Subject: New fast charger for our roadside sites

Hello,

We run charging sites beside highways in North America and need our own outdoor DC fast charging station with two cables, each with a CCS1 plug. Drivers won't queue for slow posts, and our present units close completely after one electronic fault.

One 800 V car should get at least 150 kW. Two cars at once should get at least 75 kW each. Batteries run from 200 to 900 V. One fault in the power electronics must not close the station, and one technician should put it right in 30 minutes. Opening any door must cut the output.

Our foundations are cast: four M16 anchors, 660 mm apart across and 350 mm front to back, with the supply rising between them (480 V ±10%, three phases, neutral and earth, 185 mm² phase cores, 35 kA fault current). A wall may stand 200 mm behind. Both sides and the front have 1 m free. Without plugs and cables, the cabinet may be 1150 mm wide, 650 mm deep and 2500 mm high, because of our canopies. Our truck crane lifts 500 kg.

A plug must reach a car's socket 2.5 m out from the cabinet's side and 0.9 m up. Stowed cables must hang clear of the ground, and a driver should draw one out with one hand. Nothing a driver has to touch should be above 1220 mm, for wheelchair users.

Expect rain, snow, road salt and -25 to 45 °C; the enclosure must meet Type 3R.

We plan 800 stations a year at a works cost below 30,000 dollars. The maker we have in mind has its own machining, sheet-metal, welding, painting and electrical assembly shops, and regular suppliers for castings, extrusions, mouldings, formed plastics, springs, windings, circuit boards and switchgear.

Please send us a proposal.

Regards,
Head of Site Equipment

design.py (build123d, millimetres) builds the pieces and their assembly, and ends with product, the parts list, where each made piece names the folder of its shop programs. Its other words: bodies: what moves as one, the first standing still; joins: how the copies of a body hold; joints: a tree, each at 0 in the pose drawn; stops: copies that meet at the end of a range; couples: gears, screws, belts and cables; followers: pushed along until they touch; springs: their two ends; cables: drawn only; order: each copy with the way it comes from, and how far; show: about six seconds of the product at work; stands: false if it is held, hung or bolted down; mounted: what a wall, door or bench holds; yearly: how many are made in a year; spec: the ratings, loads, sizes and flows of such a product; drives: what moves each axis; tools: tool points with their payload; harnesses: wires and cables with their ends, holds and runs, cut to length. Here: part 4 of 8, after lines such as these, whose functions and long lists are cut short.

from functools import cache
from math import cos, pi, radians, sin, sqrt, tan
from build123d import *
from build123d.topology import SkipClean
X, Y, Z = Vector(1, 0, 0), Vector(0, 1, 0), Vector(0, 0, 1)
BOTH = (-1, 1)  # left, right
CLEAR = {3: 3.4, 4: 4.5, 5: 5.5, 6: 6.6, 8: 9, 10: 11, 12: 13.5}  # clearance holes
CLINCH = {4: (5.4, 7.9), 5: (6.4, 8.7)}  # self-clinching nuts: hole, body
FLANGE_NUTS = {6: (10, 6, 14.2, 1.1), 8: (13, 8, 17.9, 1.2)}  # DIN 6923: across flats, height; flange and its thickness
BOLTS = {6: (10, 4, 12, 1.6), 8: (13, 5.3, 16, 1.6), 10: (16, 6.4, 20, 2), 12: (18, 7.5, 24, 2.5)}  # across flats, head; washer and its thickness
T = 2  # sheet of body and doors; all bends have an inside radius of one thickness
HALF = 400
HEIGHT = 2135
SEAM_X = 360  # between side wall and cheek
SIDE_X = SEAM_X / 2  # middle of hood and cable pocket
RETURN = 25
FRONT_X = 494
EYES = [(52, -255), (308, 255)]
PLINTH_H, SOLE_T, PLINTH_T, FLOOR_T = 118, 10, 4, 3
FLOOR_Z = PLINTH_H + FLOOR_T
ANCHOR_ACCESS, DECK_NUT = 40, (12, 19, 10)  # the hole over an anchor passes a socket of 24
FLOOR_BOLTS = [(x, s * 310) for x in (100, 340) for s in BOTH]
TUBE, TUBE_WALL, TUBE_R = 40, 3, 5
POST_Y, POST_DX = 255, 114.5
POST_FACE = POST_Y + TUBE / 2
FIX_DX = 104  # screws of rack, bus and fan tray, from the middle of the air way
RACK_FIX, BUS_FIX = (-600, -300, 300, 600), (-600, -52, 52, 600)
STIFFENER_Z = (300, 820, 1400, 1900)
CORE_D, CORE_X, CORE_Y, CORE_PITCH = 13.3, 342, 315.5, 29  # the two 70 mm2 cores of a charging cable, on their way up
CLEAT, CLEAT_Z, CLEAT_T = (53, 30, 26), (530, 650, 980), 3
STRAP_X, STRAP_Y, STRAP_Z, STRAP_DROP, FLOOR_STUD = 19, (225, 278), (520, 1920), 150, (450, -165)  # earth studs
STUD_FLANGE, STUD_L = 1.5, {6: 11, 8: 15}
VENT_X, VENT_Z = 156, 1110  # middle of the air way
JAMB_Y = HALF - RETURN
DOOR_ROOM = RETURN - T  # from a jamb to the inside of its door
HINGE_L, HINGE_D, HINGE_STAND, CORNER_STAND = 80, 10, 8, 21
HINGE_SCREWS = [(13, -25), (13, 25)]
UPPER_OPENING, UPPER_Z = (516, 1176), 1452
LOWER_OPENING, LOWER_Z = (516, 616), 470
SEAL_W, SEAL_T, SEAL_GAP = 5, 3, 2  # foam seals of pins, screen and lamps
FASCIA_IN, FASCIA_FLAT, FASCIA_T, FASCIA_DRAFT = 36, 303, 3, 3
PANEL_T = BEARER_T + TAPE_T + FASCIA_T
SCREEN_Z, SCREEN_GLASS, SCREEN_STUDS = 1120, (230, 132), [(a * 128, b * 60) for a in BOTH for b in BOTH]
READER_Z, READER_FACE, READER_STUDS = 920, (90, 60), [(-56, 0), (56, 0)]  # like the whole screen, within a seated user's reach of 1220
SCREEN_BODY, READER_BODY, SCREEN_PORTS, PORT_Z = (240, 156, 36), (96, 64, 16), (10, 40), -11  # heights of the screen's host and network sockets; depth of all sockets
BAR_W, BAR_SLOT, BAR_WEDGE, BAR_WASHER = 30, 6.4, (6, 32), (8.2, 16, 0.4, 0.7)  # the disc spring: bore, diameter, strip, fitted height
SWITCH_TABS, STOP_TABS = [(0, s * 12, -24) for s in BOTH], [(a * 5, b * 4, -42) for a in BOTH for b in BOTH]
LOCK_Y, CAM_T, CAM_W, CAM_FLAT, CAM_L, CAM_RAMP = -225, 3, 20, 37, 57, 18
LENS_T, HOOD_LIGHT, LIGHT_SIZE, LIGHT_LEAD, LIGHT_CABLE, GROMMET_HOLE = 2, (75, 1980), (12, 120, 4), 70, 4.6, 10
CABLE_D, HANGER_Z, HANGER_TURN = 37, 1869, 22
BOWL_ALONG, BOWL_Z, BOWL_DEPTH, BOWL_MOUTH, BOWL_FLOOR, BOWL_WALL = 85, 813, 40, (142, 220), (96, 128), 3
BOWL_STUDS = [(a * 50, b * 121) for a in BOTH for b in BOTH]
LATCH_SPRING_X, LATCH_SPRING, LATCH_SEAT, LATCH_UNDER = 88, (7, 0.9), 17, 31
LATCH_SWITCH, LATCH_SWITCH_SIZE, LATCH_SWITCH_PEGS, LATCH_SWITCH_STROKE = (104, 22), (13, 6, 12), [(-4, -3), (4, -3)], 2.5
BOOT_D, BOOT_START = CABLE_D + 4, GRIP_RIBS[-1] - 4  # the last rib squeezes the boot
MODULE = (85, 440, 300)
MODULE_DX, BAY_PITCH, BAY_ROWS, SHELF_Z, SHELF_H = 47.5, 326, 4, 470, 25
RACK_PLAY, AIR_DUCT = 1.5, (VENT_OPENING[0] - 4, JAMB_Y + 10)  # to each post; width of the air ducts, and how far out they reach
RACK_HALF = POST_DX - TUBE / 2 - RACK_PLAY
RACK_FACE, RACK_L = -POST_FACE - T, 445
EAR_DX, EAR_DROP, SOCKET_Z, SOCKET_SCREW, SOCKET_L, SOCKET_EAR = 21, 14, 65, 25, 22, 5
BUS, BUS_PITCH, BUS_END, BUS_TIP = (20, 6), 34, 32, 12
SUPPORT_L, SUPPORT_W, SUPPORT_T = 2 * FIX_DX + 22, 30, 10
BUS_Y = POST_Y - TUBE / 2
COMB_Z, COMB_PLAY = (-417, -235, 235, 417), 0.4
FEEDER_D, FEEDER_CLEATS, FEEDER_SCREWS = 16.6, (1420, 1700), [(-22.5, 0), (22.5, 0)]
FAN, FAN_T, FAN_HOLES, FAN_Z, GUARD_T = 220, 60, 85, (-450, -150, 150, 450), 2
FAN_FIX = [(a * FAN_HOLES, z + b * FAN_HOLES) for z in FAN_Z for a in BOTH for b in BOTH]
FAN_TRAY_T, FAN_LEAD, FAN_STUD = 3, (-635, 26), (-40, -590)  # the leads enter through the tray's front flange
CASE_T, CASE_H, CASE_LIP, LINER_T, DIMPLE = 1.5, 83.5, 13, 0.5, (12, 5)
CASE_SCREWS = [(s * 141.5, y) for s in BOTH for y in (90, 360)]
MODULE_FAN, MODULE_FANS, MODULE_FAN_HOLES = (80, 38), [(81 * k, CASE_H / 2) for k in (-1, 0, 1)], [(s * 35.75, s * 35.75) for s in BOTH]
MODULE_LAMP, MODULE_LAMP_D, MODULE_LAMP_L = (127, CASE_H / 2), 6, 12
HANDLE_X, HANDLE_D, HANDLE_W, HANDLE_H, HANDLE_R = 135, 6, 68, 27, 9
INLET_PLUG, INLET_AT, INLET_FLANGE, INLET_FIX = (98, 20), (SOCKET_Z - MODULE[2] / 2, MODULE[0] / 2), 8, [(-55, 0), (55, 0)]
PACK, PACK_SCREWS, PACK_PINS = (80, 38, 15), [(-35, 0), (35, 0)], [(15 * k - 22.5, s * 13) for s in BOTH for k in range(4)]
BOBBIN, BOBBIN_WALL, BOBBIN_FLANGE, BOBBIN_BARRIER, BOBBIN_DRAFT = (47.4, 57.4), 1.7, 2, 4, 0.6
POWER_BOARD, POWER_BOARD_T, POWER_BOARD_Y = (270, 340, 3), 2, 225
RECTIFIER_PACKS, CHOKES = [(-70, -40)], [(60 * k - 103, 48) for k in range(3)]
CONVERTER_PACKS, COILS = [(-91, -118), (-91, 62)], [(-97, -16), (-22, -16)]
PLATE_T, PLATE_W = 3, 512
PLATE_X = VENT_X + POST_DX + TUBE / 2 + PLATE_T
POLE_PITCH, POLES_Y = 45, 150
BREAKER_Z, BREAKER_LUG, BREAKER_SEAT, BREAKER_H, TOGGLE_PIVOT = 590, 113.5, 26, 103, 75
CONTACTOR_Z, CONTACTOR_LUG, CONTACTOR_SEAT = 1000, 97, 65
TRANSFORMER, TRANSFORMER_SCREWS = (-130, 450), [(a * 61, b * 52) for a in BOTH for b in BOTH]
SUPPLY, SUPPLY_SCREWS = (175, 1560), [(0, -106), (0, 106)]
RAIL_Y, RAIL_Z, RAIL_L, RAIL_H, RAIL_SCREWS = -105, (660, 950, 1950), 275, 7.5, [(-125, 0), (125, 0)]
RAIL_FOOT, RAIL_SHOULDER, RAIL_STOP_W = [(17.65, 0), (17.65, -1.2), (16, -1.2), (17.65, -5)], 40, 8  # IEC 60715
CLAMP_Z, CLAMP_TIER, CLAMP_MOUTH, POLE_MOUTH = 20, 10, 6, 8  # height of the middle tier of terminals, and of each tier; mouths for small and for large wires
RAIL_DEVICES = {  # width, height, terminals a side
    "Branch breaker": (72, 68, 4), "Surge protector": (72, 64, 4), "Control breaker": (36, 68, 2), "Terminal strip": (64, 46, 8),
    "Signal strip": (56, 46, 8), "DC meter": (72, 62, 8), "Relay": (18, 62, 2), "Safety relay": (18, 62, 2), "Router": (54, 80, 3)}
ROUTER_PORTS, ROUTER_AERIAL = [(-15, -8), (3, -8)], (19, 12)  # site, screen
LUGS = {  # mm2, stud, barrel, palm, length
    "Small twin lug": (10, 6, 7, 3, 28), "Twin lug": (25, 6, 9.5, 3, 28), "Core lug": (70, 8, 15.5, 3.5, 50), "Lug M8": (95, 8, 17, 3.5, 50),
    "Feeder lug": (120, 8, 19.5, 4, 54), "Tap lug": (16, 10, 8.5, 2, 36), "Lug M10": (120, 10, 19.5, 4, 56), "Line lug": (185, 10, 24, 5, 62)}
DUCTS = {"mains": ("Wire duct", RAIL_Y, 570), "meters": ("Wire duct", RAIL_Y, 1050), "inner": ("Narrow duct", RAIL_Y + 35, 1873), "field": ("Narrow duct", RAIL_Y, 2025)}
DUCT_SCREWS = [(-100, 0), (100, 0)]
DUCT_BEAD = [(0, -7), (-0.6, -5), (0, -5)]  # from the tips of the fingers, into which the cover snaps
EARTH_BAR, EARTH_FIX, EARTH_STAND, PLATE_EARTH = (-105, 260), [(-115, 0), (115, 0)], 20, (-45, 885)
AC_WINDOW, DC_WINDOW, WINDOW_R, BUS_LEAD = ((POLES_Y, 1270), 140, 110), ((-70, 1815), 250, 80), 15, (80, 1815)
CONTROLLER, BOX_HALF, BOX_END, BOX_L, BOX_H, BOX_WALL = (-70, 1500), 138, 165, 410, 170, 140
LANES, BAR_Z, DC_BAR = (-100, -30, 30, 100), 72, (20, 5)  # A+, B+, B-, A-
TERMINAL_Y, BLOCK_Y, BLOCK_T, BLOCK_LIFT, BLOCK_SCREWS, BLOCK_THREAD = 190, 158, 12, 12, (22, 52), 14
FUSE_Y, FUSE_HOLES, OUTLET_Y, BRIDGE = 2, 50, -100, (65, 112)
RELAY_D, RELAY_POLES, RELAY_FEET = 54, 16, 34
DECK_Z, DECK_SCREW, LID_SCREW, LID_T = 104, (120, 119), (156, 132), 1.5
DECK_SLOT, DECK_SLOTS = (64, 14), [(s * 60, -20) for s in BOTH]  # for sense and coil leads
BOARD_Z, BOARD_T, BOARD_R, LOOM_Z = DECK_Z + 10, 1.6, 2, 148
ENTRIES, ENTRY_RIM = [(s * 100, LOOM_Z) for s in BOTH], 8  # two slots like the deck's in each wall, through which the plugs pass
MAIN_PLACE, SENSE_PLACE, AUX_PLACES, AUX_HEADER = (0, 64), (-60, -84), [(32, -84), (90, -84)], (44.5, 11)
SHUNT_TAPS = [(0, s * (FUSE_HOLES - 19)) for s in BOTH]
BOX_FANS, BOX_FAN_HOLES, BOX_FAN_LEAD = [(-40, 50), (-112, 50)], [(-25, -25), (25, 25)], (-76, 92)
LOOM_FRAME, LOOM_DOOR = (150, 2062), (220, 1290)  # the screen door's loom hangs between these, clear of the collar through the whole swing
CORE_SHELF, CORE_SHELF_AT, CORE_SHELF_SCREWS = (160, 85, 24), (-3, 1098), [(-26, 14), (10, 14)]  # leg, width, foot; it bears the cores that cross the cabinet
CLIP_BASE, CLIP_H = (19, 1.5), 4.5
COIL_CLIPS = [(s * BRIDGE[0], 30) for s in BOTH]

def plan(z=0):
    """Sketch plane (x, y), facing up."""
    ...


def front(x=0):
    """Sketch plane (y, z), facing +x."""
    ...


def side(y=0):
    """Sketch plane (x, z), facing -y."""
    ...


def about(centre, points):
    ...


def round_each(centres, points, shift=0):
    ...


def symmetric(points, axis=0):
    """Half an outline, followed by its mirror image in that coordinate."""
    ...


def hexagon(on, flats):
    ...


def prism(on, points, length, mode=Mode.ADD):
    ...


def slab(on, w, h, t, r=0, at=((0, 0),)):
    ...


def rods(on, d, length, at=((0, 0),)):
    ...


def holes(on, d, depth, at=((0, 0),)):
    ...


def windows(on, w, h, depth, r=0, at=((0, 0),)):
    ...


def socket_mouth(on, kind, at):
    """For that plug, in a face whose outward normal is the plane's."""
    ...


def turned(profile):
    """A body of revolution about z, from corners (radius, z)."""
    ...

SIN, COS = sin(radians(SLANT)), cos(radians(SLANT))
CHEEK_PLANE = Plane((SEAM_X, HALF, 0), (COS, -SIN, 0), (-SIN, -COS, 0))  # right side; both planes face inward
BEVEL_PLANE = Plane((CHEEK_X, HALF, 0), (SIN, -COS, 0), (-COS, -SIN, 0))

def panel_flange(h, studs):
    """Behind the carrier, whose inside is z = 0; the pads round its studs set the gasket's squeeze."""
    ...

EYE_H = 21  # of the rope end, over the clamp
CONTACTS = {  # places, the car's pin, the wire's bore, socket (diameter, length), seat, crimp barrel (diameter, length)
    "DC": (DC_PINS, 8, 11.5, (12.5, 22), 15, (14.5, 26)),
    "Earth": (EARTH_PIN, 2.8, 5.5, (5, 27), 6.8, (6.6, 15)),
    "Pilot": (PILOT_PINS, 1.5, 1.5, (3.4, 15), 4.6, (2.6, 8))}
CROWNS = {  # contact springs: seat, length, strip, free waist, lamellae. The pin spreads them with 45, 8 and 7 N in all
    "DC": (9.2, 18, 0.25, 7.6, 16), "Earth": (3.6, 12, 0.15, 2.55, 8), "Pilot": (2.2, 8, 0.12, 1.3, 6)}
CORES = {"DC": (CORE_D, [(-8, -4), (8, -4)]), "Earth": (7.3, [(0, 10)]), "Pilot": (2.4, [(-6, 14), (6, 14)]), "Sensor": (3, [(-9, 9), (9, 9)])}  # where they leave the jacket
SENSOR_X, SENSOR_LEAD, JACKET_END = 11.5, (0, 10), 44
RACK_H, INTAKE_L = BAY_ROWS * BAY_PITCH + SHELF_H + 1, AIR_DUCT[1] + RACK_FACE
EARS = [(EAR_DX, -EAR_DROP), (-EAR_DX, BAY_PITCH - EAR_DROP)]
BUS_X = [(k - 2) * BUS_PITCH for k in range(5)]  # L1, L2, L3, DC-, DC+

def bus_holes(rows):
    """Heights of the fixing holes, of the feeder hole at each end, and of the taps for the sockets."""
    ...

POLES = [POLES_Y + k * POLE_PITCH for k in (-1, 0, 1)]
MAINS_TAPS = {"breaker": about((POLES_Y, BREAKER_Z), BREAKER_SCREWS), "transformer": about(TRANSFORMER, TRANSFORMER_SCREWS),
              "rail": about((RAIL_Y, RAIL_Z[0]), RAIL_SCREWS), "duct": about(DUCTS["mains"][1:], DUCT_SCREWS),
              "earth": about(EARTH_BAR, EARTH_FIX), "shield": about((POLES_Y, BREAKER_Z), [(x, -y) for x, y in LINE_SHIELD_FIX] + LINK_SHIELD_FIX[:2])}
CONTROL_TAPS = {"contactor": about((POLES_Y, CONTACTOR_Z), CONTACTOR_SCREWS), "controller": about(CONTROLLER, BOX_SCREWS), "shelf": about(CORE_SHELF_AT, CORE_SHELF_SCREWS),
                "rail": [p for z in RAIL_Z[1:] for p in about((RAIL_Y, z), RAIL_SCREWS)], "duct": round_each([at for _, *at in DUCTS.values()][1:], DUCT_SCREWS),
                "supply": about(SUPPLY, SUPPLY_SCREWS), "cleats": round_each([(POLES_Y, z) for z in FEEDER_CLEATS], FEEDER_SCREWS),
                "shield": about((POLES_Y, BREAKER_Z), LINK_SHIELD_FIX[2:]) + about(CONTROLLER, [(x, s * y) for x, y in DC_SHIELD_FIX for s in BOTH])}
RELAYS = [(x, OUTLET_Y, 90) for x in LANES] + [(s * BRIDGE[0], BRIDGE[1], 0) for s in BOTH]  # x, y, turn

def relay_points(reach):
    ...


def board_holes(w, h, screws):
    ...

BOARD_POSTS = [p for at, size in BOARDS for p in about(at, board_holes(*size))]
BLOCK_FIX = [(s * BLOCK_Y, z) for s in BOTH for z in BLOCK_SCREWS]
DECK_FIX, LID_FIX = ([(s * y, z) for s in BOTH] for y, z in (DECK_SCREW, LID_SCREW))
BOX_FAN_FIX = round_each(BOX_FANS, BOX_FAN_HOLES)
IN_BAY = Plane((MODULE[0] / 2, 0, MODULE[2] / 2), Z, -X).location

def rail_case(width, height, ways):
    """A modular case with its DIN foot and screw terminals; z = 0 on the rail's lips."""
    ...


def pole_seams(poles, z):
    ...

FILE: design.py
def make_miniature_breaker(width, height, ways):
    with BuildPart() as part:
        poles = rail_case(width, height, ways)
        pole_seams(poles, height - 1)
        windows(plan(height), 10, 22, -4, at=[(x, -4) for x in poles])
        slab(plan(height - 4), 8, 6, 12, at=[(x, 3) for x in poles])
        slab(plan(height + 6), width - 4, 7, 5, 1, [(0, 3)])  # the toggles' tie bar
    return part.part


def make_cartridge_device(width, height, ways, cartridges, earth=None):
    """A base with plug-in varistors or a relay, each with a window for its flag; an earth terminal lies under that pole."""
    middles = [(k + 0.5) * width / cartridges - width / 2 for k in range(cartridges)]
    with BuildPart() as part:
        poles = rail_case(width, RAIL_SHOULDER + 1, ways)
        if earth:
            windows(side(-45), POLE_MOUTH, POLE_MOUTH, -8, at=[(poles[earth], CLAMP_Z - CLAMP_TIER)])
        slab(plan(RAIL_SHOULDER), width / cartridges - 1, 44, height - RAIL_SHOULDER, 1, [(x, 0) for x in middles])
        windows(plan(height), 9, 5, -1, at=[(x, 12) for x in middles])
    return part.part


def make_terminal_strip(width, height, ways, tiers):
    """Each way takes the cores of one cable, on these tiers beside the middle one."""
    with BuildPart() as part:
        poles = rail_case(width, height, ways)
        for s in BOTH:
            windows(side(s * 45), CLAMP_MOUTH, CLAMP_MOUTH, s * 8, at=[(x, CLAMP_Z + tier * CLAMP_TIER) for x in poles for tier in tiers])
        pole_seams(poles, RAIL_SHOULDER - 1)
        windows(plan(height), 3, 5, -10, at=[(x, s * 6) for x in poles for s in BOTH])  # for bridges
    return part.part


def make_dc_meter(width, height, ways):
    with BuildPart() as part:
        rail_case(width, height, ways)
        windows(plan(height), width - 16, 20, -1, 1, [(0, 7)])  # display
        slab(plan(height), 9, 6, 1.5, 1, [(16 * k, -13) for k in (-1, 0, 1)])  # keys
    return part.part


def make_router(width, height, ways):
    with BuildPart() as part:
        rail_case(width, height, ways)
        socket_mouth(plan(height), "RJ45", ROUTER_PORTS)
        rods(plan(height), 6.35, 8, [ROUTER_AERIAL])  # SMA
        windows(plan(height), 16, 2, -10, at=[(0, 13)])  # SIM tray
    return part.part


def make_rail_stop():
    with BuildPart() as part:
        prism(front(-RAIL_STOP_W / 2), symmetric([*RAIL_FOOT, (26, -5), (26, 18), (15, 30)]), RAIL_STOP_W)
    return part.part


def make_cable_clip():
    """A mount whose bridge takes a cable tie; the bundle lies on it along y."""
    size, t = CLIP_BASE
    with BuildPart() as part:
        slab(plan(), size, size, t, 2)
        slab(plan(), 7, 10, CLIP_H)
        windows(plan(t), 7, 5, 1.6)
    return part.part


def make_duct_cover(w, h, length, *_):
    bead = about((w / 2, h), DUCT_BEAD)
    with BuildPart() as part:
        prism(front(-length / 2), symmetric([(w / 2, h), *bead[::-1], (w / 2 + 1.5, bead[0][1]), (w / 2 + 1.5, h + 1.5, 1.5)]), length)
    return part.part


def duct_slots(length, pitch):
    count = int(length / pitch - 1) // 2
    return [k * pitch for k in range(-count, count + 1)]


def make_wire_duct(w, h, length, slot, pitch):
    wall = [(0, -h), *DUCT_BEAD, (0, 0), (-4, 0), (-4, -2), (-2, -2), (-2, 2 - h)]
    with BuildPart() as part:
        prism(front(-length / 2), symmetric(about((w / 2, h), wall)), length)
        windows(plan(10), slot, w, h, at=[(x, 0) for x in duct_slots(length, pitch)])
        holes(plan(), CLEAR[5], 2, DUCT_SCREWS)
    return part.part


def make_dc_contactor():
    poles = [(s * RELAY_POLES, 0) for s in BOTH]
    with BuildPart() as part:
        rods(plan(), RELAY_D, BAR_Z - T - 4)
        slab(plan(), 2 * RELAY_FEET + 12, 14, 6, 7)
        rods(plan(), 16, BAR_Z - T, poles)
        slab(plan(), 3, 44, BAR_Z + 10)  # barrier
        holes(plan(BAR_Z - T), 8, -12, poles)
        holes(plan(), CLEAR[4], 6, [(s * RELAY_FEET, 0) for s in BOTH])
    return part.part


def make_dc_fuse():
    with BuildPart() as part:
        slab(plan(), 25, 2 * FUSE_HOLES + 24, -5, 3)
        rods(side(33), 38, 66, [(0, -2.5)])
        holes(plan(), CLEAR[8], -5, [(0, s * FUSE_HOLES) for s in BOTH])
    return part.part


def make_shunt():
    ends = [(0, s * FUSE_HOLES) for s in BOTH]
    with BuildPart() as part:
        slab(plan(), 25, 24, -5, at=ends)
        slab(plan(-9), 25, 14, 13, at=SHUNT_TAPS)
        for z in (-7, 0):
            slab(plan(z), 22, 50, 1.5)
        holes(plan(), CLEAR[8], -5, ends)
        rods(plan(4), 7, 3, SHUNT_TAPS)  # the screws of the sense leads
    return part.part


def make_lug(kind, barrels=(0,)):
    """A tubular cable lug: its palm lies on z = 0, its barrel points along +y."""
    _, stud, barrel, palm, length = LUGS[kind]
    with BuildPart() as part:
        slab(plan(), max(barrel + 2, 2 * stud) + barrels[-1], 2 * stud + 8, palm, 3, [(0, 2)])
        rods(side(stud + 5), barrel, stud + 5 - length, [(x, barrel / 2 + 0.1) for x in barrels])
        holes(plan(), {6: 6.4, 8: 8.4, 10: 10.5}[stud], palm)
    return part.part


def panel_unit(face, body, studs, nose, r):
    """Screen or reader: its face passes the carrier."""
    slab(plan(-SEAL_GAP), *face, SEAL_GAP + nose, r)
    panel_flange(body[1] + 8, studs)
    slab(plan(-SEAL_GAP), *body[:2], -body[2], 3)


def make_touch_screen():
    with BuildPart() as part:
        panel_unit(SCREEN_GLASS, SCREEN_BODY, SCREEN_STUDS, PANEL_T, 3)
        for kind, y in zip(("pluggable 3.81 4", "RJ45"), SCREEN_PORTS):
            socket_mouth(front(SCREEN_BODY[0] / 2), kind, [(y, PORT_Z)])
        socket_mouth(side(-SCREEN_BODY[1] / 2), "JST XH 4", [(0, PORT_Z)])
    return part.part


def make_card_reader():
    with BuildPart() as part:
        panel_unit(READER_FACE, READER_BODY, READER_STUDS, PANEL_T - FASCIA_T - 0.5, 2)
        socket_mouth(Plane((0, READER_BODY[1] / 2, 0), -X, Y), "JST XH 4", [(0, PORT_Z)])
    return part.part


def make_hood_light():
    with BuildPart() as part:
        slab(plan(), *LIGHT_SIZE, 1)
    return part.part


def make_hinge_base(stand, hole=5):
    """z on the pin, x along the shut door, y out from the jamb, which lies stand behind the pin."""
    with BuildPart() as part:
        prism(plan(-HINGE_L / 2), [(-2, -stand), (20, -stand), (20, 5 - stand), (3, 5 - stand), (3, 0), (-2, 0)], HINGE_L)
        rods(plan(-HINGE_L / 2), HINGE_D, HINGE_L)
        holes(plan(-HINGE_L / 4), HINGE_D + 0.6, HINGE_L / 2)
        rods(plan(-HINGE_L / 4), 5, HINGE_L / 2)
        holes(side(-stand), hole, -5, HINGE_SCREWS)
    return part.part


def make_hinge_leaf(stand):
    skin, length = DOOR_ROOM - stand, HINGE_L / 2 - 0.2
    with BuildPart() as part:
        prism(plan(-length / 2), [(1, 1), (3, -2), (10, skin - 3), (21, skin - 3), (21, skin), (7, skin)], length)
        rods(plan(-length / 2), HINGE_D, length)
        holes(plan(-length / 2), 5.1, length)
    return part.part


def make_lock_housing():
    with BuildPart() as part:
        turned([(7, -18), (11, -18), (11, 0), (14, 0), (13, 3), (9, 3), (9, -4), (7, -4)])
    return part.part


CAM_SEAT = RETURN + T  # behind the door's face


def make_lock_barrel():
    with BuildPart() as part:
        turned([(0, -CAM_SEAT), (8.5, -CAM_SEAT), (8.5, -18.1), (6.95, -18.1), (6.95, -4), (8.9, -4), (8.9, 2.5), (0, 2.5)])
        slab(plan(-CAM_SEAT), 8, 8, 0.2 - CAM_T)
        holes(plan(-CAM_SEAT - CAM_T), 5, 12)
        windows(plan(2.5), 2, 9, -10)  # keyway
    return part.part


def make_door_switch():
    """z = 0 on the inside of the jamb."""
    with BuildPart() as part:
        slab(plan(), 17, 48, -24, 2)
        rods(plan(), 12, 14)
        holes(plan(-4), 7.1, 18)
        slab(plan(-24), 0.8, 6.3, -8, at=[p[:2] for p in SWITCH_TABS])
    return part.part


def make_door_plunger():
    """The shut door holds it in by its whole stroke."""
    with BuildPart() as part:
        turned([(0, -3), (3.5, -3), (3.5, RETURN, 2), (0, RETURN)])
    return part.part


def make_earth_stud(d):
    with BuildPart() as part:
        rods(plan(), 2 * d + 2, STUD_FLANGE)
        rods(plan(STUD_FLANGE), d, STUD_L[d])
    return part.part


def make_grommet(hole, t=T, bore=None, slit=0):
    """Pushed in along z, until its barb stands behind the sheet."""
    r, inside = hole / 2, (bore or hole - 4) / 2
    with BuildPart() as part:
        turned([(inside, -2), (r + 3, -2, 1), (r + 3, 0), (r, 0), (r, t), (r + 0.6, t), (r - 0.6, t + 3), (inside, t + 3)])
        if slit:
            windows(plan(-2), slit, hole, t + 5, at=[(0, r)])
    return part.part


def make_floor_plug():
    with BuildPart() as part:
        add(make_grommet(ANCHOR_ACCESS, FLOOR_T))
        rods(plan(), ANCHOR_ACCESS, -2)
    return part.part


def make_edging(w, h, r, t):
    """Lines an opening of that size in a sheet that lies from z = 0 to t."""
    with BuildPart() as part:
        slab(plan(), w, h, t, r)
        for z in (-2, t):
            slab(plan(z), w + 6, h + 6, 2, r + 3)
        windows(plan(-2), w - 4, h - 4, t + 4, r - 2)
    return part.part


def make_cable_cleat():
    """Twin clamp, DIN 3015-3 size 2."""
    with BuildPart() as part:
        slab(plan(), *CLEAT, 3)
        holes(side(CLEAT[1] / 2), CORE_D, CLEAT[1], [(s * CORE_PITCH / 2, CLEAT[2] / 2) for s in BOTH])
        holes(plan(), CLEAR[6], CLEAT[2])
    return part.part


def make_feeder_cleat():
    _, wide, high = CLEAT
    with BuildPart() as part:
        slab(plan(), 2 * POLE_PITCH + 36, wide, high, 3)
        holes(side(wide / 2), FEEDER_D, wide, [(y - POLES_Y, high / 2) for y in POLES])
        holes(plan(), CLEAR[5], high, FEEDER_SCREWS)
    return part.part


def make_crown_spring(kind):
    """Two rings joined by lamellae, whose waist is narrower than the car's pin. It is rolled from strip, and springs out against its reamed seat."""
    seat, length, t, waist, lamellae = CROWNS[kind]
    d, ring = seat + 0.09, length / 9
    inside = [(d / 2 - t, 0), (d / 2 - t, ring), (waist / 2, length / 2), (d / 2 - t, length - ring), (d / 2 - t, length)]
    with BuildPart() as part:
        turned(inside + [(r + t, z) for r, z in inside[::-1]])
        with Locations((0, 0, length / 2)), PolarLocations(d / 2, lamellae):
            Box(0.8 * d, t, length - 2 * ring, mode=Mode.SUBTRACT)
        windows(plan(), 0.8 * d, 0.3, length, at=[(d / 2, 0)])  # its seam
    return part.part


def make_cable_boot():
    """Shrunk over the end of the jacket and round each core, so that no water enters the cable; z = 0 at the plug's tail."""
    lap, cap = JACKET_END - BOOT_START, 6
    with BuildPart() as part:
        rods(plan(-JACKET_END - cap), BOOT_D, lap + cap)
        holes(plan(-JACKET_END), CABLE_D, lap)
        for d, at in CORES.values():
            holes(plan(-JACKET_END), d, -cap, at)
    return part.part


def make_latch_switch():
    """Switch S3 of the proximity circuit, SAE J1772: the car stops drawing current as soon as the latch is pressed."""
    long, wide, high = LATCH_SWITCH_SIZE
    with BuildPart() as part:
        slab(plan(-high / 2), long, wide, high, 0.5)
        holes(side(wide / 2), 2.1, wide, LATCH_SWITCH_PEGS)
        holes(plan(high / 2), 2.6, -8)
    return part.part


def make_latch_plunger():
    tip = LATCH_UNDER - LATCH_SWITCH[1]
    with BuildPart() as part:
        turned([(0, 2.5), (1.25, 2.5), (1.25, tip, 1), (0, tip)])
    return part.part


def make_contact_sensor():
    d = CONTACTS["DC"][5][0] + 0.1
    with BuildPart() as part:
        rods(plan(), d + 1.6, 5)
        slab(plan(), 4, 6, 5, 1, [(0, d / 2 + 1.5)])
        holes(plan(), d, 5)
    return part.part


def make_stop_switch():
    with BuildPart() as part:  # 22 mm device
        turned([(0, -42), (9.5, -42), (9.5, -16), (11, -16), (11, 0), (15, 0), (14, 10), (6, 10), (6, -2), (0, -2)])
        slab(plan(-42), 0.5, 2.8, -7, at=[p[:2] for p in STOP_TABS])
    return part.part


def make_stop_button():
    with BuildPart() as part:
        turned([(0, 2), (5.9, 2), (5.9, 14), (20, 14), (20, 23, 4), (0, 26)])
    return part.part


GLANDS = {50: (64, CABLE_D, 32), 75: (90, 54, 48), 20: (24, 7, 22)}  # thread: across flats, cable, height


def make_gland(thread):
    flats, bore, height = GLANDS[thread]
    with BuildPart() as part:
        extrude(hexagon(plan(), flats), 6)
        extrude(hexagon(plan(10), flats - 2), height - 18)
        turned([(0, -12), (thread / 2, -12), (thread / 2, 10), (flats / 2 - 1.5, 10), (flats / 2 - 1.5, height, 6), (0, height)])
        holes(plan(-12), bore, height + 12)
    return part.part


def make_lifting_eye():
    with BuildPart() as part:
        turned([(0, -22), (6, -22), (6, 0), (12, 0), (11, 9), (5, 13), (0, 13)])
        with Locations(Plane((0, 0, 31), X, Y)):
            Torus(20, 4)
    return part.part


def make_antenna():
    with BuildPart() as part:
        turned([(0, -14), (6, -14), (6, 0), (24, 0), (24, 5), (19, 14), (15, 51, 3), (0, 51)])
    return part.part


def make_rope_end():
    """A swivel eye with an M6 stem, crimped on the rope."""
    with BuildPart() as part:
        turned([(0, -10), (3, -10), (3, 0), (5.5, 0), (5.5, 3), (0, 3)])
        with Locations(Plane((0, 0, EYE_H / 2), X, Y)):
            Torus(7.8, 2.4)
        turned([(0, EYE_H - 3), (5.5, EYE_H - 3), (5.5, EYE_H), (3.5, EYE_H), (3.5, EYE_H + 18), (0, EYE_H + 18)])
    return part.part


# Standard parts

def make_ring(bore, d, h):
    """A washer, a bearing ring or the room of a coil spring."""
    with BuildPart() as part:
        rods(plan(), d, h)
        holes(plan(), bore, h)
    return part.part


def shank(d, length):
    return [(0, -length), (0.4 * d, -length), (d / 2, 0.1 * d - length), (d / 2, 0)]


def make_screw(d, length):
    """Button head, ISO 7380."""
    r, h = {3: 2.85, 4: 3.8, 5: 4.75, 6: 5.25}[d], 0.55 * d
    with BuildPart() as part:
        turned([*shank(d, length), (r, 0), (r, 0.15 * h), (0.8 * r, 0.7 * h, 0.5 * d), (0.42 * r, h), (0, h)])
        extrude(hexagon(plan(h), 0.6 * d), -0.6 * h, mode=Mode.SUBTRACT)
    return part.part


def make_cap_screw(d, length):
    """ISO 4762."""
    r = {4: 3.5, 5: 4.25, 6: 5}[d]
    with BuildPart() as part:
        turned([*shank(d, length), (r, 0), (r, d, 0.4), (0, d)])
        extrude(hexagon(plan(d), d - 1), -0.55 * d, mode=Mode.SUBTRACT)
    return part.part


def make_tapping_screw(d, length):
    with BuildPart() as part:
        turned([(0, -length), (0.1 * d, -length), (d / 2, 0.8 * d - length), (d / 2, 0), (0.95 * d, 0), (0.95 * d, 0.8 * d, 0.4 * d), (0, 0.8 * d)])
        for w, h in ((d, 0.2 * d), (0.2 * d, d)):
            windows(plan(0.8 * d), w, h, -0.4 * d)
    return part.part


def make_bolt(d, length):
    """ISO 4017 with a captive conical washer, pressed flat; z = 0 under the washer."""
    flats, h, washer, t = BOLTS[d]
    with BuildPart() as part:
        turned([*shank(d, length - t), (washer / 2, 0), (washer / 2, t), (0, t)])
        extrude(hexagon(plan(t), flats), h)
    return part.part


def make_nut(d, flats, h):
    with BuildPart() as part:
        extrude(hexagon(plan(), flats), h)
        holes(plan(), d, h)
    return part.part

def make_clinch_nut(d):
    hole, body = CLINCH[d]
    with BuildPart() as part:
        turned([(d / 2, -0.9), (hole / 2, -0.9), (hole / 2, 0), (body / 2, 0), (body / 2, 2), (d / 2, 2)])
    return part.part


def make_pin(d, length):
    with BuildPart() as part:
        rods(plan(), d, length)
    return part.part


def make_shoulder_screw(d, length, shoulder, high):
    with BuildPart() as part:
        turned([*shank(d, length), (shoulder / 2, 0), (shoulder / 2, high), (shoulder / 2 + 4, high), (shoulder / 2 + 4, high + 3.5, 1), (0, high + 3.5)])
        extrude(hexagon(plan(high + 3.5), d - 1), -2.5, mode=Mode.SUBTRACT)
    return part.part


def make_spring_washer():
    """Disc spring DIN 2093 C 16, which stands 0.2 higher than it sits, and then presses with 115 N."""
    bore, d, t, high = BAR_WASHER
    with BuildPart() as part:
        turned([(d / 2, 0), (d / 2, t), (bore / 2, high + 0.2), (bore / 2, high + 0.2 - t)])
    return part.part


def make_flange_nut(d):
    flats, h, flange, t = FLANGE_NUTS[d]
    with BuildPart() as part:
        rods(plan(), flange, t)
        extrude(hexagon(plan(), flats), h)
        holes(plan(), d, h)
    return part.part


def make_spacer(length):
    with BuildPart() as part:
        turned([*shank(5, 6), (0, 0)])
        extrude(hexagon(plan(), 10), length)
        holes(plan(length), 5, -12)
    return part.part


# Places, joins and the order of assembly

PLACES, JOINS = {}, []


def place(piece, *places):
    """Notes where copies of a piece stand, and gives their names."""
    known = PLACES.setdefault(piece, [])
    known += places
    return [f"{piece}-{k + 1}" for k in range(len(known) - len(places), len(known))]


def where(copy):
    piece, _, number = copy.rpartition("-")
    return PLACES[piece][int(number) - 1]


def pattern(frame, points, z=0, turn=Rot()):
    return [frame * Pos(u, v, z) * turn for u, v in points]


def point(frame, *xyz):
    return list((frame * Pos(*xyz)).position)


def heading(frame, way=Z):
    return [round(v, 6) for v in (frame * Pos(way)).position - frame.position]


def both_hands(on, t):
    """A flat piece on that plane of the right side: turned over on the left, and as it is on the right."""
    origin, x, z = (Vector(v.X, -v.Y, v.Z) for v in (on.origin + on.z_dir * t, on.x_dir, -on.z_dir))
    return [Plane(origin, x, z).location, on.location]


def join(copies, others, how):
    """Joins copies to others; a shorter list of others is shared out evenly."""
    JOINS.extend([copy, others[k * len(others) // len(copies)], how] for k, copy in enumerate(copies))
    return copies


def put(copies, way, travel):
    return [{"put": copies, "from": list(way), "travel": travel}]


def fit(copies, way=Z, travel=25):
    """Steps in which each copy comes along that axis of its own."""
    steps = {}
    for copy in copies:
        steps.setdefault(tuple(heading(where(copy), way)), []).append(copy)
    return [{"put": names, "from": list(axis), "travel": travel} for axis, names in steps.items()]


def steer(copies, frame, *moves):
    return [{"put": copies, "path": [heading(frame, move) for move in moves]}]


def reach(copies, route, way=Z, travel=25):
    """Each copy comes along its own axis, after a way in through an opening: route lists (axis, coordinate) from inside outward."""
    steps = []
    for copy in copies:
        moves = [Vector(heading(where(copy), way)) * travel]
        for axis, value in route:
            moves.append(axis * (value - sum(moves, where(copy).position).dot(axis)))
        steps.append({"put": [copy], "path": [list(move) for move in moves if move.length > 0.01]})
    return steps


def held_aside(steps, copies, shift):
    return [{**step, "aside": {copy: list(shift) for copy in copies}} if "put" in step else step for step in steps]


def group(name, steps):
    return [{"group": name, "steps": steps}]


def bolt_up(d, length, places, grip=0, route=None, nut_route=None):
    """Bolts, with nuts behind that grip."""
    bolts = place(f"Bolt M{d}x{length}", *places)
    steps = reach(bolts, route, travel=length + 30) if route else fit(bolts, travel=length + 5)
    if grip:
        nuts = place(f"Nut M{d}", *[at * Pos(0, 0, -grip) * OVER for at in places])
        steps += reach(nuts, nut_route, travel=12) if nut_route else fit(nuts)
    return steps


def screws(size, places, route=None):
    names, travel = place(f"Screw {size}", *places), int(size.split("x")[1]) + 7
    return reach(names, route, travel=travel) if route else fit(names, travel=travel)


def sprung_in(copies):
    """Rubber parts that are squeezed into their holes."""
    return [{"put": copies, "in_place": "opened"}]


def lug_size(lug):
    return LUGS[lug.rpartition("-")[0]]


def palms(lugs):
    return [where(lug) * Pos(0, 0, lug_size(lug)[3]) for lug in lugs]


def through_bolts(lugs, bar, **routes):
    """Bolts and nuts M8 for lugs of one palm's thickness, on a bar that thick."""
    return bolt_up(8, 20, palms(lugs), lug_size(lugs[0])[3] + bar, **routes)


def earth_point(at, sheet, lug=None):
    """A stud welded to that sheet, and the serrated nut that goes on it after coating. The wire leaves along y, from that heavy lug or a ring terminal."""
    seat, d = at * Pos(0, 0, STUD_FLANGE), 8 if lug else 6
    lugs = place(lug, seat) if lug else []
    return join(place("Main earth stud" if lug else "Earth stud", at), sheet, "weld"), lugs + place(f"Serrated nut M{d}", *palms(lugs) or [seat])


OVER = Rot(180, 0, 0)
NAMES = ("left", "right")
SIDES = [Pos(SIDE_X, -HALF, 0) * Rot(0, 0, 180), Pos(SIDE_X, HALF, 0)]
VENTS = [Pos(0, 0, VENT_Z) * OVER, Pos(0, 0, VENT_Z)]
BY_FRONT = [(Y, 0), (Z, UPPER_Z), (X, 700)]  # the way into the empty cabinet
FROM_ABOVE = [(Y, 0), (Z, 920), (X, 700)]  # behind the shut lower door
FRONT, PLATE = front(FRONT_X).location, front(PLATE_X).location


def jamb(s, x, z=VENT_Z):
    """On the outside of a side jamb: y up, z outward."""
    return Plane((x, s * JAMB_Y, z), -s * X, s * Y).location


# Plinth: MIG welded
sole = place("Plinth sole", Pos())
plinth_sides = join(place("Plinth side", *[at * Pos(0, 0, SOLE_T) for at in SIDES]), sole, "weld")
plinth_front = join(place("Plinth front", Pos(0, 0, SOLE_T)), sole, "weld")
deck = place("Plinth deck", Pos(0, 0, PLINTH_H - PLINTH_T))
join(plinth_sides + plinth_front, deck, "weld")
plinth_nuts = join(place("Deck nut", *pattern(where(deck[0]), FLOOR_BOLTS, turn=OVER)), deck, "weld")  # projection welded
plinth_steps = [{"put": sole}, *fit(plinth_sides), *fit(plinth_front, X, 100), *group("plinth deck", [{"put": deck}, *fit(plinth_nuts)]), *put(["@plinth deck"], Z, 25)]

# Body: MIG welded, the seams of the skin ground flush
floor = place("Floor", Pos(0, 0, PLINTH_H))
rear_posts = place("Rear post", *[Pos(VENT_X - POST_DX, s * POST_Y, 0) for s in BOTH])
front_posts = [copy for s, name in zip(BOTH, NAMES) for copy in place(f"Front post {name}", Pos(VENT_X + POST_DX, s * POST_Y, 0))]
roof_rails = [copy for s, name in zip(BOTH, NAMES) for copy in place(f"Roof rail {name}", Pos(0, s * POST_Y, HEIGHT - T - TUBE / 2))]
eye_bosses = join(place("Eye boss", *pattern(Pos(), EYES, HEIGHT - T)), roof_rails, "weld")
bearers = place("Rack bearer", *[Pos(VENT_X, 0, SHELF_Z - SHELF_H) * Rot(0, 0, turn) * Pos(-RACK_HALF - 14, 0, 0) * OVER for turn in (0, 180)])
back_panel, front_frame = place("Back panel", Pos()), place("Front frame", Pos(FRONT_X - T, 0, 0))
rear_roof, front_roof = place("Rear roof", Pos()), place("Front roof", Pos())
stiffeners = join(place("Back stiffener", *pattern(front(T).location, [(0, z) for z in STIFFENER_Z])), back_panel, "weld")
walls, upper_cheeks, lower_cheeks, waist_sides, waist_returns, jambs = (
    place(f"{piece} left", at) + place(f"{piece} right", at) for piece, at in
    (("Side wall", Pos()), ("Upper cheek", Pos()), ("Lower cheek", Pos()), ("Waist side", Pos()), ("Waist return", Pos()), ("Jamb", VENTS[1])))
pockets = place("Cable pocket", *SIDES)
scoops = join(place("Gland scoop", *SIDES), pockets, "weld")
gland_seats = join(place("Gland seat", *SIDES), scoops, "weld")
gussets, bevels = place("Waist gusset", *both_hands(CHEEK_PLANE, T)), place("Waist bevel", *both_hands(BEVEL_PLANE, T))
vent_collars = place("Vent collar", *[jamb(s, VENT_X) for s in BOTH])
front_collars = place("Upper collar", FRONT * Pos(0, UPPER_Z)) + place("Lower collar", FRONT * Pos(0, LOWER_Z))
cleat_brackets = join(place("Cleat bracket", *[Pos(0, 0, z) * turn for turn in (OVER, Rot()) for z in CLEAT_Z]), jambs, "weld")
tie_rails = join(place("Tie rail", side(-POST_FACE).location, side(POST_FACE + T).location), front_posts, "weld")
cross_rail = place("Cross rail", front(PLATE_X - PLATE_T).location)
frame_bracket = join(place("Loom bracket", Plane((FRONT_X - T, *LOOM_FRAME), -X, -Y).location), front_frame, "weld")
floor_stud, floor_earth = earth_point(Pos(*FLOOR_STUD, FLOOR_Z) * Rot(0, 0, 90), floor, "Lug M8")
BOWLS = [Plane((SEAM_X + BOWL_ALONG * COS, s * (HALF - BOWL_ALONG * SIN), BOWL_Z), (-s * COS, SIN, 0), (SIN, s * COS, 0)).location for s in BOTH]
bowl_studs = join(place("Clinch stud", *[at for bowl in BOWLS for at in pattern(bowl, BOWL_STUDS, 0, OVER)]), lower_cheeks, "press")
for these, others in (
        (rear_posts + front_posts + back_panel + front_frame + walls + lower_cheeks + pockets, floor), (roof_rails, rear_posts), (roof_rails, front_posts),
        (roof_rails + walls + jambs, back_panel), (roof_rails + upper_cheeks + lower_cheeks + waist_returns + front_collars, front_frame),
        (rear_posts + front_posts, bearers), (front_posts, cross_rail), (jambs, walls), (pockets, walls), (upper_cheeks, walls), (lower_cheeks, walls), (vent_collars, jambs),
        (gussets, lower_cheeks), (bevels, lower_cheeks), (bevels, upper_cheeks), (waist_sides, upper_cheeks), (waist_sides, gussets), (waist_sides, bevels),
        (roof_rails + back_panel + walls + front_roof, rear_roof), (front_frame + upper_cheeks, front_roof)):
    join(these, others, "weld")


def from_sides(pair, travel=60):
    return put(pair[:1], -Y, travel) + put(pair[1:], Y, travel)


body_steps = [
    *[step for name, pocket, scoop, seat in zip(NAMES, pockets, scoops, gland_seats) for step in group(f"{name} pocket", [{"put": [pocket]}, *fit([scoop], -Y, 60), *fit([seat], -Y, 100)])],
    {"put": floor}, *fit(floor_stud + rear_posts + front_posts), *fit(bearers, X, 50), *fit(roof_rails), *fit(eye_bosses, travel=50), *put(stiffeners, -X, 30), *put(back_panel, -X, 30),
    *from_sides(tie_rails), *put(cross_rail, X, 30), *put(front_frame, X, 60), *put(frame_bracket, Z, 100),
    *from_sides(jambs), *put(cleat_brackets, X, 40), *from_sides([f"@{name} pocket" for name in NAMES], 110), *from_sides(walls), *from_sides(lower_cheeks, 120), *fit(bowl_studs), *from_sides(upper_cheeks),
    *from_sides(waist_returns, 120), *put(bevels, X, 60), *from_sides(gussets, 100), *from_sides(waist_sides, 100), *fit(vent_collars + front_collars, travel=40), *fit(rear_roof), *fit(front_roof)]

# Rear bus; each of its twin lugs has a barrel for each of the two sockets in a row
BUS_BACK = Pos(VENT_X, 0, VENT_Z) * side(BUS_Y).location
BUS_FACE = BUS_BACK * Pos(0, 0, -BUS[1])
ROUND = Rot(0, 180, 0)
BAYS = [(row, column) for row in range(BAY_ROWS) for column in (0, 1)]
supports = place("Bus support", *[Pos(VENT_X, BUS_Y, VENT_Z + z) for z in BUS_FIX])
bus_bars = place("AC bus bar", *[Pos(VENT_X + x, BUS_Y, VENT_Z) for x in BUS_X[:3]])
bus_bars += place("DC bus bar", *[Pos(VENT_X + x, BUS_Y, VENT_Z + rise) for rise in (0, 2 * BAY_PITCH) for x in BUS_X[3:]])
combs = place("Bus comb", *pattern(BUS_FACE, [(0, z) for z in COMB_Z], -SUPPORT_T))
tap_lugs = [place(kind, BUS_BACK * Pos(x, z) * Rot(0, 0, 180))[0] for z in bus_holes(BAY_ROWS)[2] for x, kind in zip(BUS_X, 3 * ["Small twin lug"] + 2 * ["Twin lug"])]
top_lugs = [place(kind, BUS_FACE * Pos(x, BUS_FIX[-1] + BUS_END) * ROUND)[0] for x, kind in zip(BUS_X, 3 * ["Feeder lug"] + 2 * ["Lug M8"])]
low_lugs = place("Lug M8", *pattern(BUS_FACE, [(x, BUS_FIX[0] - BUS_END) for x in BUS_X[3:]], turn=OVER))
bus_steps = [
    *reach(supports, BY_FRONT, -Y), *screws("M5x16", pattern(BUS_BACK, [(s * FIX_DX, z) for s in BOTH for z in BUS_FIX], SUPPORT_T), BY_FRONT),
    *put(bus_bars, Y, 200), *screws("M5x16", pattern(BUS_FACE, [(x, z) for x in BUS_X for z in BUS_FIX], turn=OVER)),
    *put(combs, Y, 200), *screws("M5x16", [where(comb) * OVER for comb in combs])]
tap_steps = [*fit(tap_lugs, travel=660), *bolt_up(6, 12, palms(tap_lugs), route=[(Y, -450)])]  # through the empty bays
feeder_steps = [*reach(top_lugs + low_lugs, [(Z, VENT_Z), (Y, 600)]), *through_bolts(top_lugs[:3], BUS[1]), *through_bolts(top_lugs[3:] + low_lugs, BUS[1])]

# Rack: spot welded. The two lower rows feed outlet A, the upper ones B; each group has a spare bay
RACK = Pos(VENT_X, RACK_FACE, 0)
rack_sides = place("Rack side", *[RACK * Pos(0, 0, VENT_Z) * turn for turn in (ROUND, Rot())])
shelves = place("Rack shelf", *[RACK * Pos(0, 0, SHELF_Z + row * BAY_PITCH) for row in range(BAY_ROWS)]) + place("Rack lid", RACK * Pos(0, 0, SHELF_Z + BAY_ROWS * BAY_PITCH))
intake = place("Intake plate", *[RACK * Pos(0, 0, VENT_Z + z) for z in (-RACK_H / 2 - T, RACK_H / 2)])
rack_stud, rack_earth = earth_point(RACK * Pos(0, 60, SHELF_Z - T) * Rot(0, 0, -90) * ROUND, shelves[:1])
for rack_side in rack_sides:
    join(shelves, [rack_side], "weld")
    join(intake, [rack_side], "weld")
bays = [RACK * Pos(BOTH[column] * MODULE_DX, 0, SHELF_Z + row * BAY_PITCH) for row, column in BAYS]
MODULES, blanks = [bay * IN_BAY for bay in bays[:3] + bays[4:7]], place("Bay blank", bays[3], bays[7])
sockets = place("Module socket", *[bay * Plane((0, RACK_L, SOCKET_Z), -X, Y).location for bay in bays])
ears = [at for bay in bays for at in pattern(bay * side(-T).location, EARS)]
ear_nuts = join(place("Clinch nut", *[at * Pos(0, 0, -2 * T) * OVER for at in ears]), [shelves[row + k] for row, _ in BAYS for k in (0, 1)], "press")
rack_steps = [{"put": rack_sides[:1]}, *put(shelves, X, 30), *fit(ear_nuts + rack_stud), *put(rack_sides[1:], X, 30), *put(intake, -Y, 120), *reach(rack_earth, ()), *fit(sockets),
              *fit(place("Socket screw", *[where(socket) * Pos(s * SOCKET_SCREW, 0) for socket in sockets for s in BOTH]))]


def populate(name, board, liner, sheet, packs, wound):
    """Solders semiconductors and wound parts into a board, and screws it to its sheet. Each heat sink is drawn onto paste by screws from outside."""
    at = where(sheet[0]) * Pos(0, POWER_BOARD_Y, CASE_T + DIMPLE[1])
    board, liner = place(board, at), join(place(liner, where(sheet[0]) * Pos(0, 0, CASE_T)), sheet, "glue")
    top, sink_screws = at * Pos(0, 0, POWER_BOARD_T), pattern(at, round_each(packs.values(), PACK_SCREWS), -CASE_T, OVER)
    steps = [{"put": board}, *fit(join([place(pack, top * Pos(p))[0] for pack, p in packs.items()], board, "solder")), *wound(name, top, board)]
    return [*fit(liner, travel=90), *group(name, steps), *put([f"@{name}"], heading(at), 90), *screws("M3x6", pattern(top, board_holes(*POWER_BOARD))),
            *fit(place("Heat sink", *pattern(top, packs.values(), PACK[2])), travel=70), *screws("M4x25", sink_screws)]


def chokes(name, top, board):
    steps = []
    for k, at in enumerate(pattern(top, CHOKES), 1):
        core = place("Choke core", at)
        winding = join(join(place("Choke winding", at), core, "glue"), board, "solder")  # varnished
        steps += group(f"{name} choke {k}", [{"put": core}, {"put": winding, "in_place": "wound"}]) + put([f"@{name} choke {k}"], heading(at), 30)
    return steps


def transformers(name, top, board):
    steps = []
    for k, at in enumerate(pattern(top, COILS, BOBBIN[1] / 2), 1):
        bobbin, halves = join(place("Bobbin", at), board, "glue"), (at, at * Rot(0, 0, 180))
        coils, cores = join(place("Primary coil", halves[0]) + place("Transformer coil", halves[1]), board, "solder"), place("Ferrite core", *halves)
        join(coils + cores, bobbin, "glue")  # varnished
        join(cores[:1], cores[1:], "glue")
        steps += group(f"{name} transformer {k}", [{"put": bobbin}, {"put": coils, "in_place": "wound"}, *fit(cores, Y, 40)]) + put([f"@{name} transformer {k}"], heading(at), 30)
    return steps


def power_module(name, at):
    """Tray, front and handles are laser welded, and plated as one."""
    lid, face, plug_at = at * Pos(0, 0, CASE_H) * ROUND, at * side().location, at * side(MODULE[1] - CASE_T).location * Pos(INLET_AT) * OVER
    case, cover = place("Module tray", at), place("Module cover", lid)
    panel = join(place("Module front", at), case, "weld")
    handles = join(place("Module handle", *pattern(face, [(s * HANDLE_X, MODULE[0] / 2) for s in BOTH], T, Rot(0, 0, 90))), panel, "weld")
    steps = [{"put": case}, *fit(panel, -Y), *fit(handles), *fit(join(place("Module lamp", face * Pos(*MODULE_LAMP, T)), panel, "snap")),
             *steer(place("Module plug", plug_at), at, -30 * Y, 30 * X, 90 * Z), *screws("M4x8", pattern(plug_at, INLET_FIX, CASE_T)),
             *put(place("Module fan", *pattern(face, MODULE_FANS, -MODULE_FAN[1])), heading(at), 90), *screws("M4x8", pattern(face, round_each(MODULE_FANS, MODULE_FAN_HOLES), T)),
             *populate(f"{name} rectifier", "Rectifier board", "Module liner", case, dict(zip(["Rectifier pack"], RECTIFIER_PACKS)), chokes),
             *fit(join(place("Air baffle", at), case, "glue"), travel=90),
             *group(f"{name} cover", [{"put": cover}, *populate(f"{name} converter", "Converter board", "Cover liner", cover, dict(zip(["Bridge pack", "Diode pack"], CONVERTER_PACKS)), transformers)]),
             *put([f"@{name} cover"], heading(at), 90), *screws("M3x6", pattern(at, CASE_SCREWS, CASE_H))]
    return group(name, steps) + put([f"@{name}"], -Y, 620)


module_steps = [step for k, at in enumerate(MODULES, 1) for step in power_module(f"module {k}", at)]

# Fan tray
FAN_TRAY = Plane((VENT_X, POST_FACE, VENT_Z), -X, Y).location
FANS = pattern(FAN_TRAY, [(0, z) for z in FAN_Z], FAN_TRAY_T)
fan_frames, fan_rotors = place("Fan frame", *FANS), place("Fan rotor", *FANS)
fan_tray = place("Fan tray", FAN_TRAY)
fan_stud, fan_earth = earth_point(FAN_TRAY * Pos(*FAN_STUD, FAN_TRAY_T) * Rot(0, 0, 120), fan_tray)
fan_grommet = place("Fan grommet", FAN_TRAY * Plane((FAN_TRAY_T - AIR_DUCT[0] / 2, *FAN_LEAD), Y, -X).location)
fan_steps = [{"put": fan_tray}, *reach(fan_stud + fan_earth, ()),
             *[step for pair in zip(fan_frames, fan_rotors) for step in fit(pair, travel=120)],
             *fit(place("Fan guard", *[at * Pos(0, 0, FAN_T) for at in FANS]), travel=60),
             *screws("M5x70", pattern(FAN_TRAY, FAN_FIX, FAN_TRAY_T + FAN_T + GUARD_T))]

# Power controller
BOX = PLATE * Pos(*CONTROLLER)
BOX_SIDES = [BOX * front(-BOX_HALF).location * ROUND, BOX * front(BOX_HALF).location]
BAR_TOP = BAR_Z + DC_BAR[1]
box_tray, box_deck = place("Controller tray", BOX), place("Controller deck", BOX)
relay_studs = join(place("Contactor stud", *pattern(BOX, relay_points(RELAY_FEET))), box_tray, "press")
tray_nuts = join(place("Clinch nut M4", *pattern(BOX_SIDES[0], LID_FIX, -T, OVER), *pattern(BOX_SIDES[1], LID_FIX + BOX_FAN_FIX, -T, OVER)), box_tray, "press")
deck_nuts = join(place("Clinch nut M4", *[at for wall in BOX_SIDES for at in pattern(wall, DECK_FIX, -2 * T, OVER)]), box_deck, "press")
standoffs = join(place("Standoff", *pattern(BOX, BOARD_POSTS, DECK_Z)), box_deck, "press")
boards = place("Main board", BOX * Pos(*MAIN_PLACE, BOARD_Z)) + place("Sensing board", BOX * Pos(*SENSE_PLACE, BOARD_Z))
input_bars = place("Input bar", *[BOX * (Pos(x, 0, BAR_TOP) * ROUND if k % 2 else Pos(x, 0, BAR_Z)) for k, x in enumerate(LANES)])
lanes = pattern(BOX, [(x, 0) for x in LANES], BAR_Z)
fuses, shunts = place("DC fuse", *[at * Pos(0, FUSE_Y) for at in lanes[:2]]), place("Shunt", *[at * Pos(0, FUSE_Y) for at in lanes[2:]])
pole_bolts = bolt_up(8, 16, pattern(BOX, relay_points(RELAY_POLES), BAR_TOP))
coil_clips = join(place("Cable clip", *pattern(BOX, COIL_CLIPS, T)), box_tray, "glue")
controller_steps = [
    {"put": box_tray}, *fit(relay_studs, -Z), *fit(tray_nuts + coil_clips), *fit(place("Terminal support", *[BOX * Rot(0, 0, turn) * Pos(0, BLOCK_Y) for turn in (180, 0)]), Y),
    *screws("M4x12", [at for wall in BOX_SIDES for at in pattern(wall, BLOCK_FIX)]),
    *fit(place("DC contactor", *[BOX * Pos(x, y, T) * Rot(0, 0, turn) for x, y, turn in RELAYS]), travel=150), *fit(place("Nut M4", *pattern(BOX, relay_points(RELAY_FEET), T + 6))),
    *fit(fuses + shunts, travel=100), *put(input_bars + place("Middle bar", *lanes) + place("Output bar", *lanes), X, 80),
    *screws("M5x16", pattern(BOX, [(x, s * BLOCK_Y) for x in LANES for s in BOTH], BAR_TOP)), *pole_bolts,
    *bolt_up(8, 20, pattern(BOX, [(x, FUSE_Y + s * FUSE_HOLES) for x in LANES for s in BOTH], BAR_TOP), DC_BAR[1] + 5, nut_route=[(Y, CONTROLLER[0]), (X, 700)]),
    *sprung_in(place("Box grommet", BOX_SIDES[1] * Pos(*BOX_FAN_LEAD) * OVER) + place("Deck edging", *[at for wall in BOX_SIDES for at in pattern(wall, ENTRIES, -T)])),
    *fit(place("Controller fan", *pattern(BOX_SIDES[1], BOX_FANS))), *screws("M4x30", pattern(BOX_SIDES[1], BOX_FAN_FIX, 25)),
    *group("deck", [{"put": box_deck}, *fit(deck_nuts), *fit(standoffs, -Z), *sprung_in(place("Deck edging", *pattern(BOX, DECK_SLOTS, DECK_Z))),
                    *fit(boards + place("Auxiliary supply", *pattern(BOX, AUX_PLACES, BOARD_Z))), *screws("M3x6", pattern(BOX, BOARD_POSTS, BOARD_Z + BOARD_T))]),
    *put(["@deck"], X, 50), *screws("M4x8", [at for wall in BOX_SIDES for at in pattern(wall, DECK_FIX)])]

# Mounting plates, built on the bench
rails, TROUGHS = place("DIN rail", *pattern(PLATE, [(RAIL_Y, z) for z in RAIL_Z])), {}


def rail_row(rail, *pieces):
    """Devices side by side between two stops, each held by its own sprung clip."""
    steps, start = [], -RAIL_L / 2 + 13
    for piece in ("Rail stop", *pieces, "Rail stop"):
        width = RAIL_DEVICES.get(piece, [RAIL_STOP_W])[0]
        steps += fit(join(place(piece, where(rail) * Pos(start + width / 2, 0, RAIL_H)), [rail], "snap"), travel=80)
        start += width + 0.2
    return steps


def duct(name):
    kind, y, z = DUCTS[name]
    TROUGHS[name], = place(kind, PLATE * Pos(y, z))
    return fit([TROUGHS[name]]) + screws("M5x8", pattern(PLATE * Pos(y, z), DUCT_SCREWS, 2))


def duct_cover(name):
    """It is snapped on when all wires are in."""
    trough = TROUGHS[name]
    return fit(join(place("Duct cover" if DUCTS[name][0] == "Wire duct" else "Narrow duct cover", where(trough)), [trough], "snap"), travel=220)


BREAKER = PLATE * Pos(POLES_Y, BREAKER_Z)
breaker = place("Main breaker", BREAKER) + place("Breaker toggle", BREAKER * Pos(0, 0, TOGGLE_PIVOT) * Rot(-15, 0, 0))
earth_bar = place("Earth bar", PLATE * Pos(*EARTH_BAR, EARTH_STAND))
mains_steps = [
    {"put": place("Mains plate", PLATE)}, *fit(breaker), *screws("M5x16", pattern(PLATE, MAINS_TAPS["breaker"], 10)),
    *fit(place("Control transformer", PLATE * Pos(*TRANSFORMER)) + rails[:1]), *duct("mains"),
    *screws("M5x8", pattern(PLATE, MAINS_TAPS["transformer"], 3) + pattern(PLATE, MAINS_TAPS["rail"], 1)),
    *rail_row(rails[0], "Control breaker", "Control breaker", "Surge protector", "Branch breaker"),
    *fit(place("Short spacer", *pattern(PLATE, MAINS_TAPS["earth"]))),
    *fit(earth_bar), *screws("M5x12", pattern(PLATE, MAINS_TAPS["earth"], EARTH_STAND + 5)), *duct_cover("mains")]
control_steps = [
    {"put": place("Control plate", PLATE)}, *sprung_in(place("AC edging", PLATE * Pos(*AC_WINDOW[0], -PLATE_T)) + place("DC edging", PLATE * Pos(*DC_WINDOW[0], -PLATE_T))),
    *fit(place("AC contactor", PLATE * Pos(POLES_Y, CONTACTOR_Z))), *screws("M5x16", pattern(PLATE, CONTROL_TAPS["contactor"], 10)),
    *fit(place("Power supply", PLATE * Pos(*SUPPLY) * Rot(0, 0, 180)) + rails[1:]), *duct("meters"), *duct("inner"), *duct("field"),
    *fit(place("Core shelf", Pos(PLATE_X, *CORE_SHELF_AT)), X), *screws("M5x8", pattern(PLATE, CONTROL_TAPS["shelf"], PLATE_T)),
    *fit(place("Feeder cleat", *pattern(PLATE, [(POLES_Y, z) for z in FEEDER_CLEATS], -PLATE_T, OVER))), *screws("M5x30", pattern(PLATE, CONTROL_TAPS["cleats"], -PLATE_T - CLEAT[2], OVER)),
    *group("controller", controller_steps), *put(["@controller"], X, 200),
    *screws("M5x8", pattern(PLATE, CONTROL_TAPS["rail"], 1) + pattern(PLATE, CONTROL_TAPS["supply"] + CONTROL_TAPS["controller"], 2)),
    *rail_row(rails[1], "DC meter", "DC meter", "Signal strip"), *rail_row(rails[2], "Router", "Signal strip", "Relay", "Relay", "Safety relay", "Terminal strip"),
    *duct_cover("meters")]
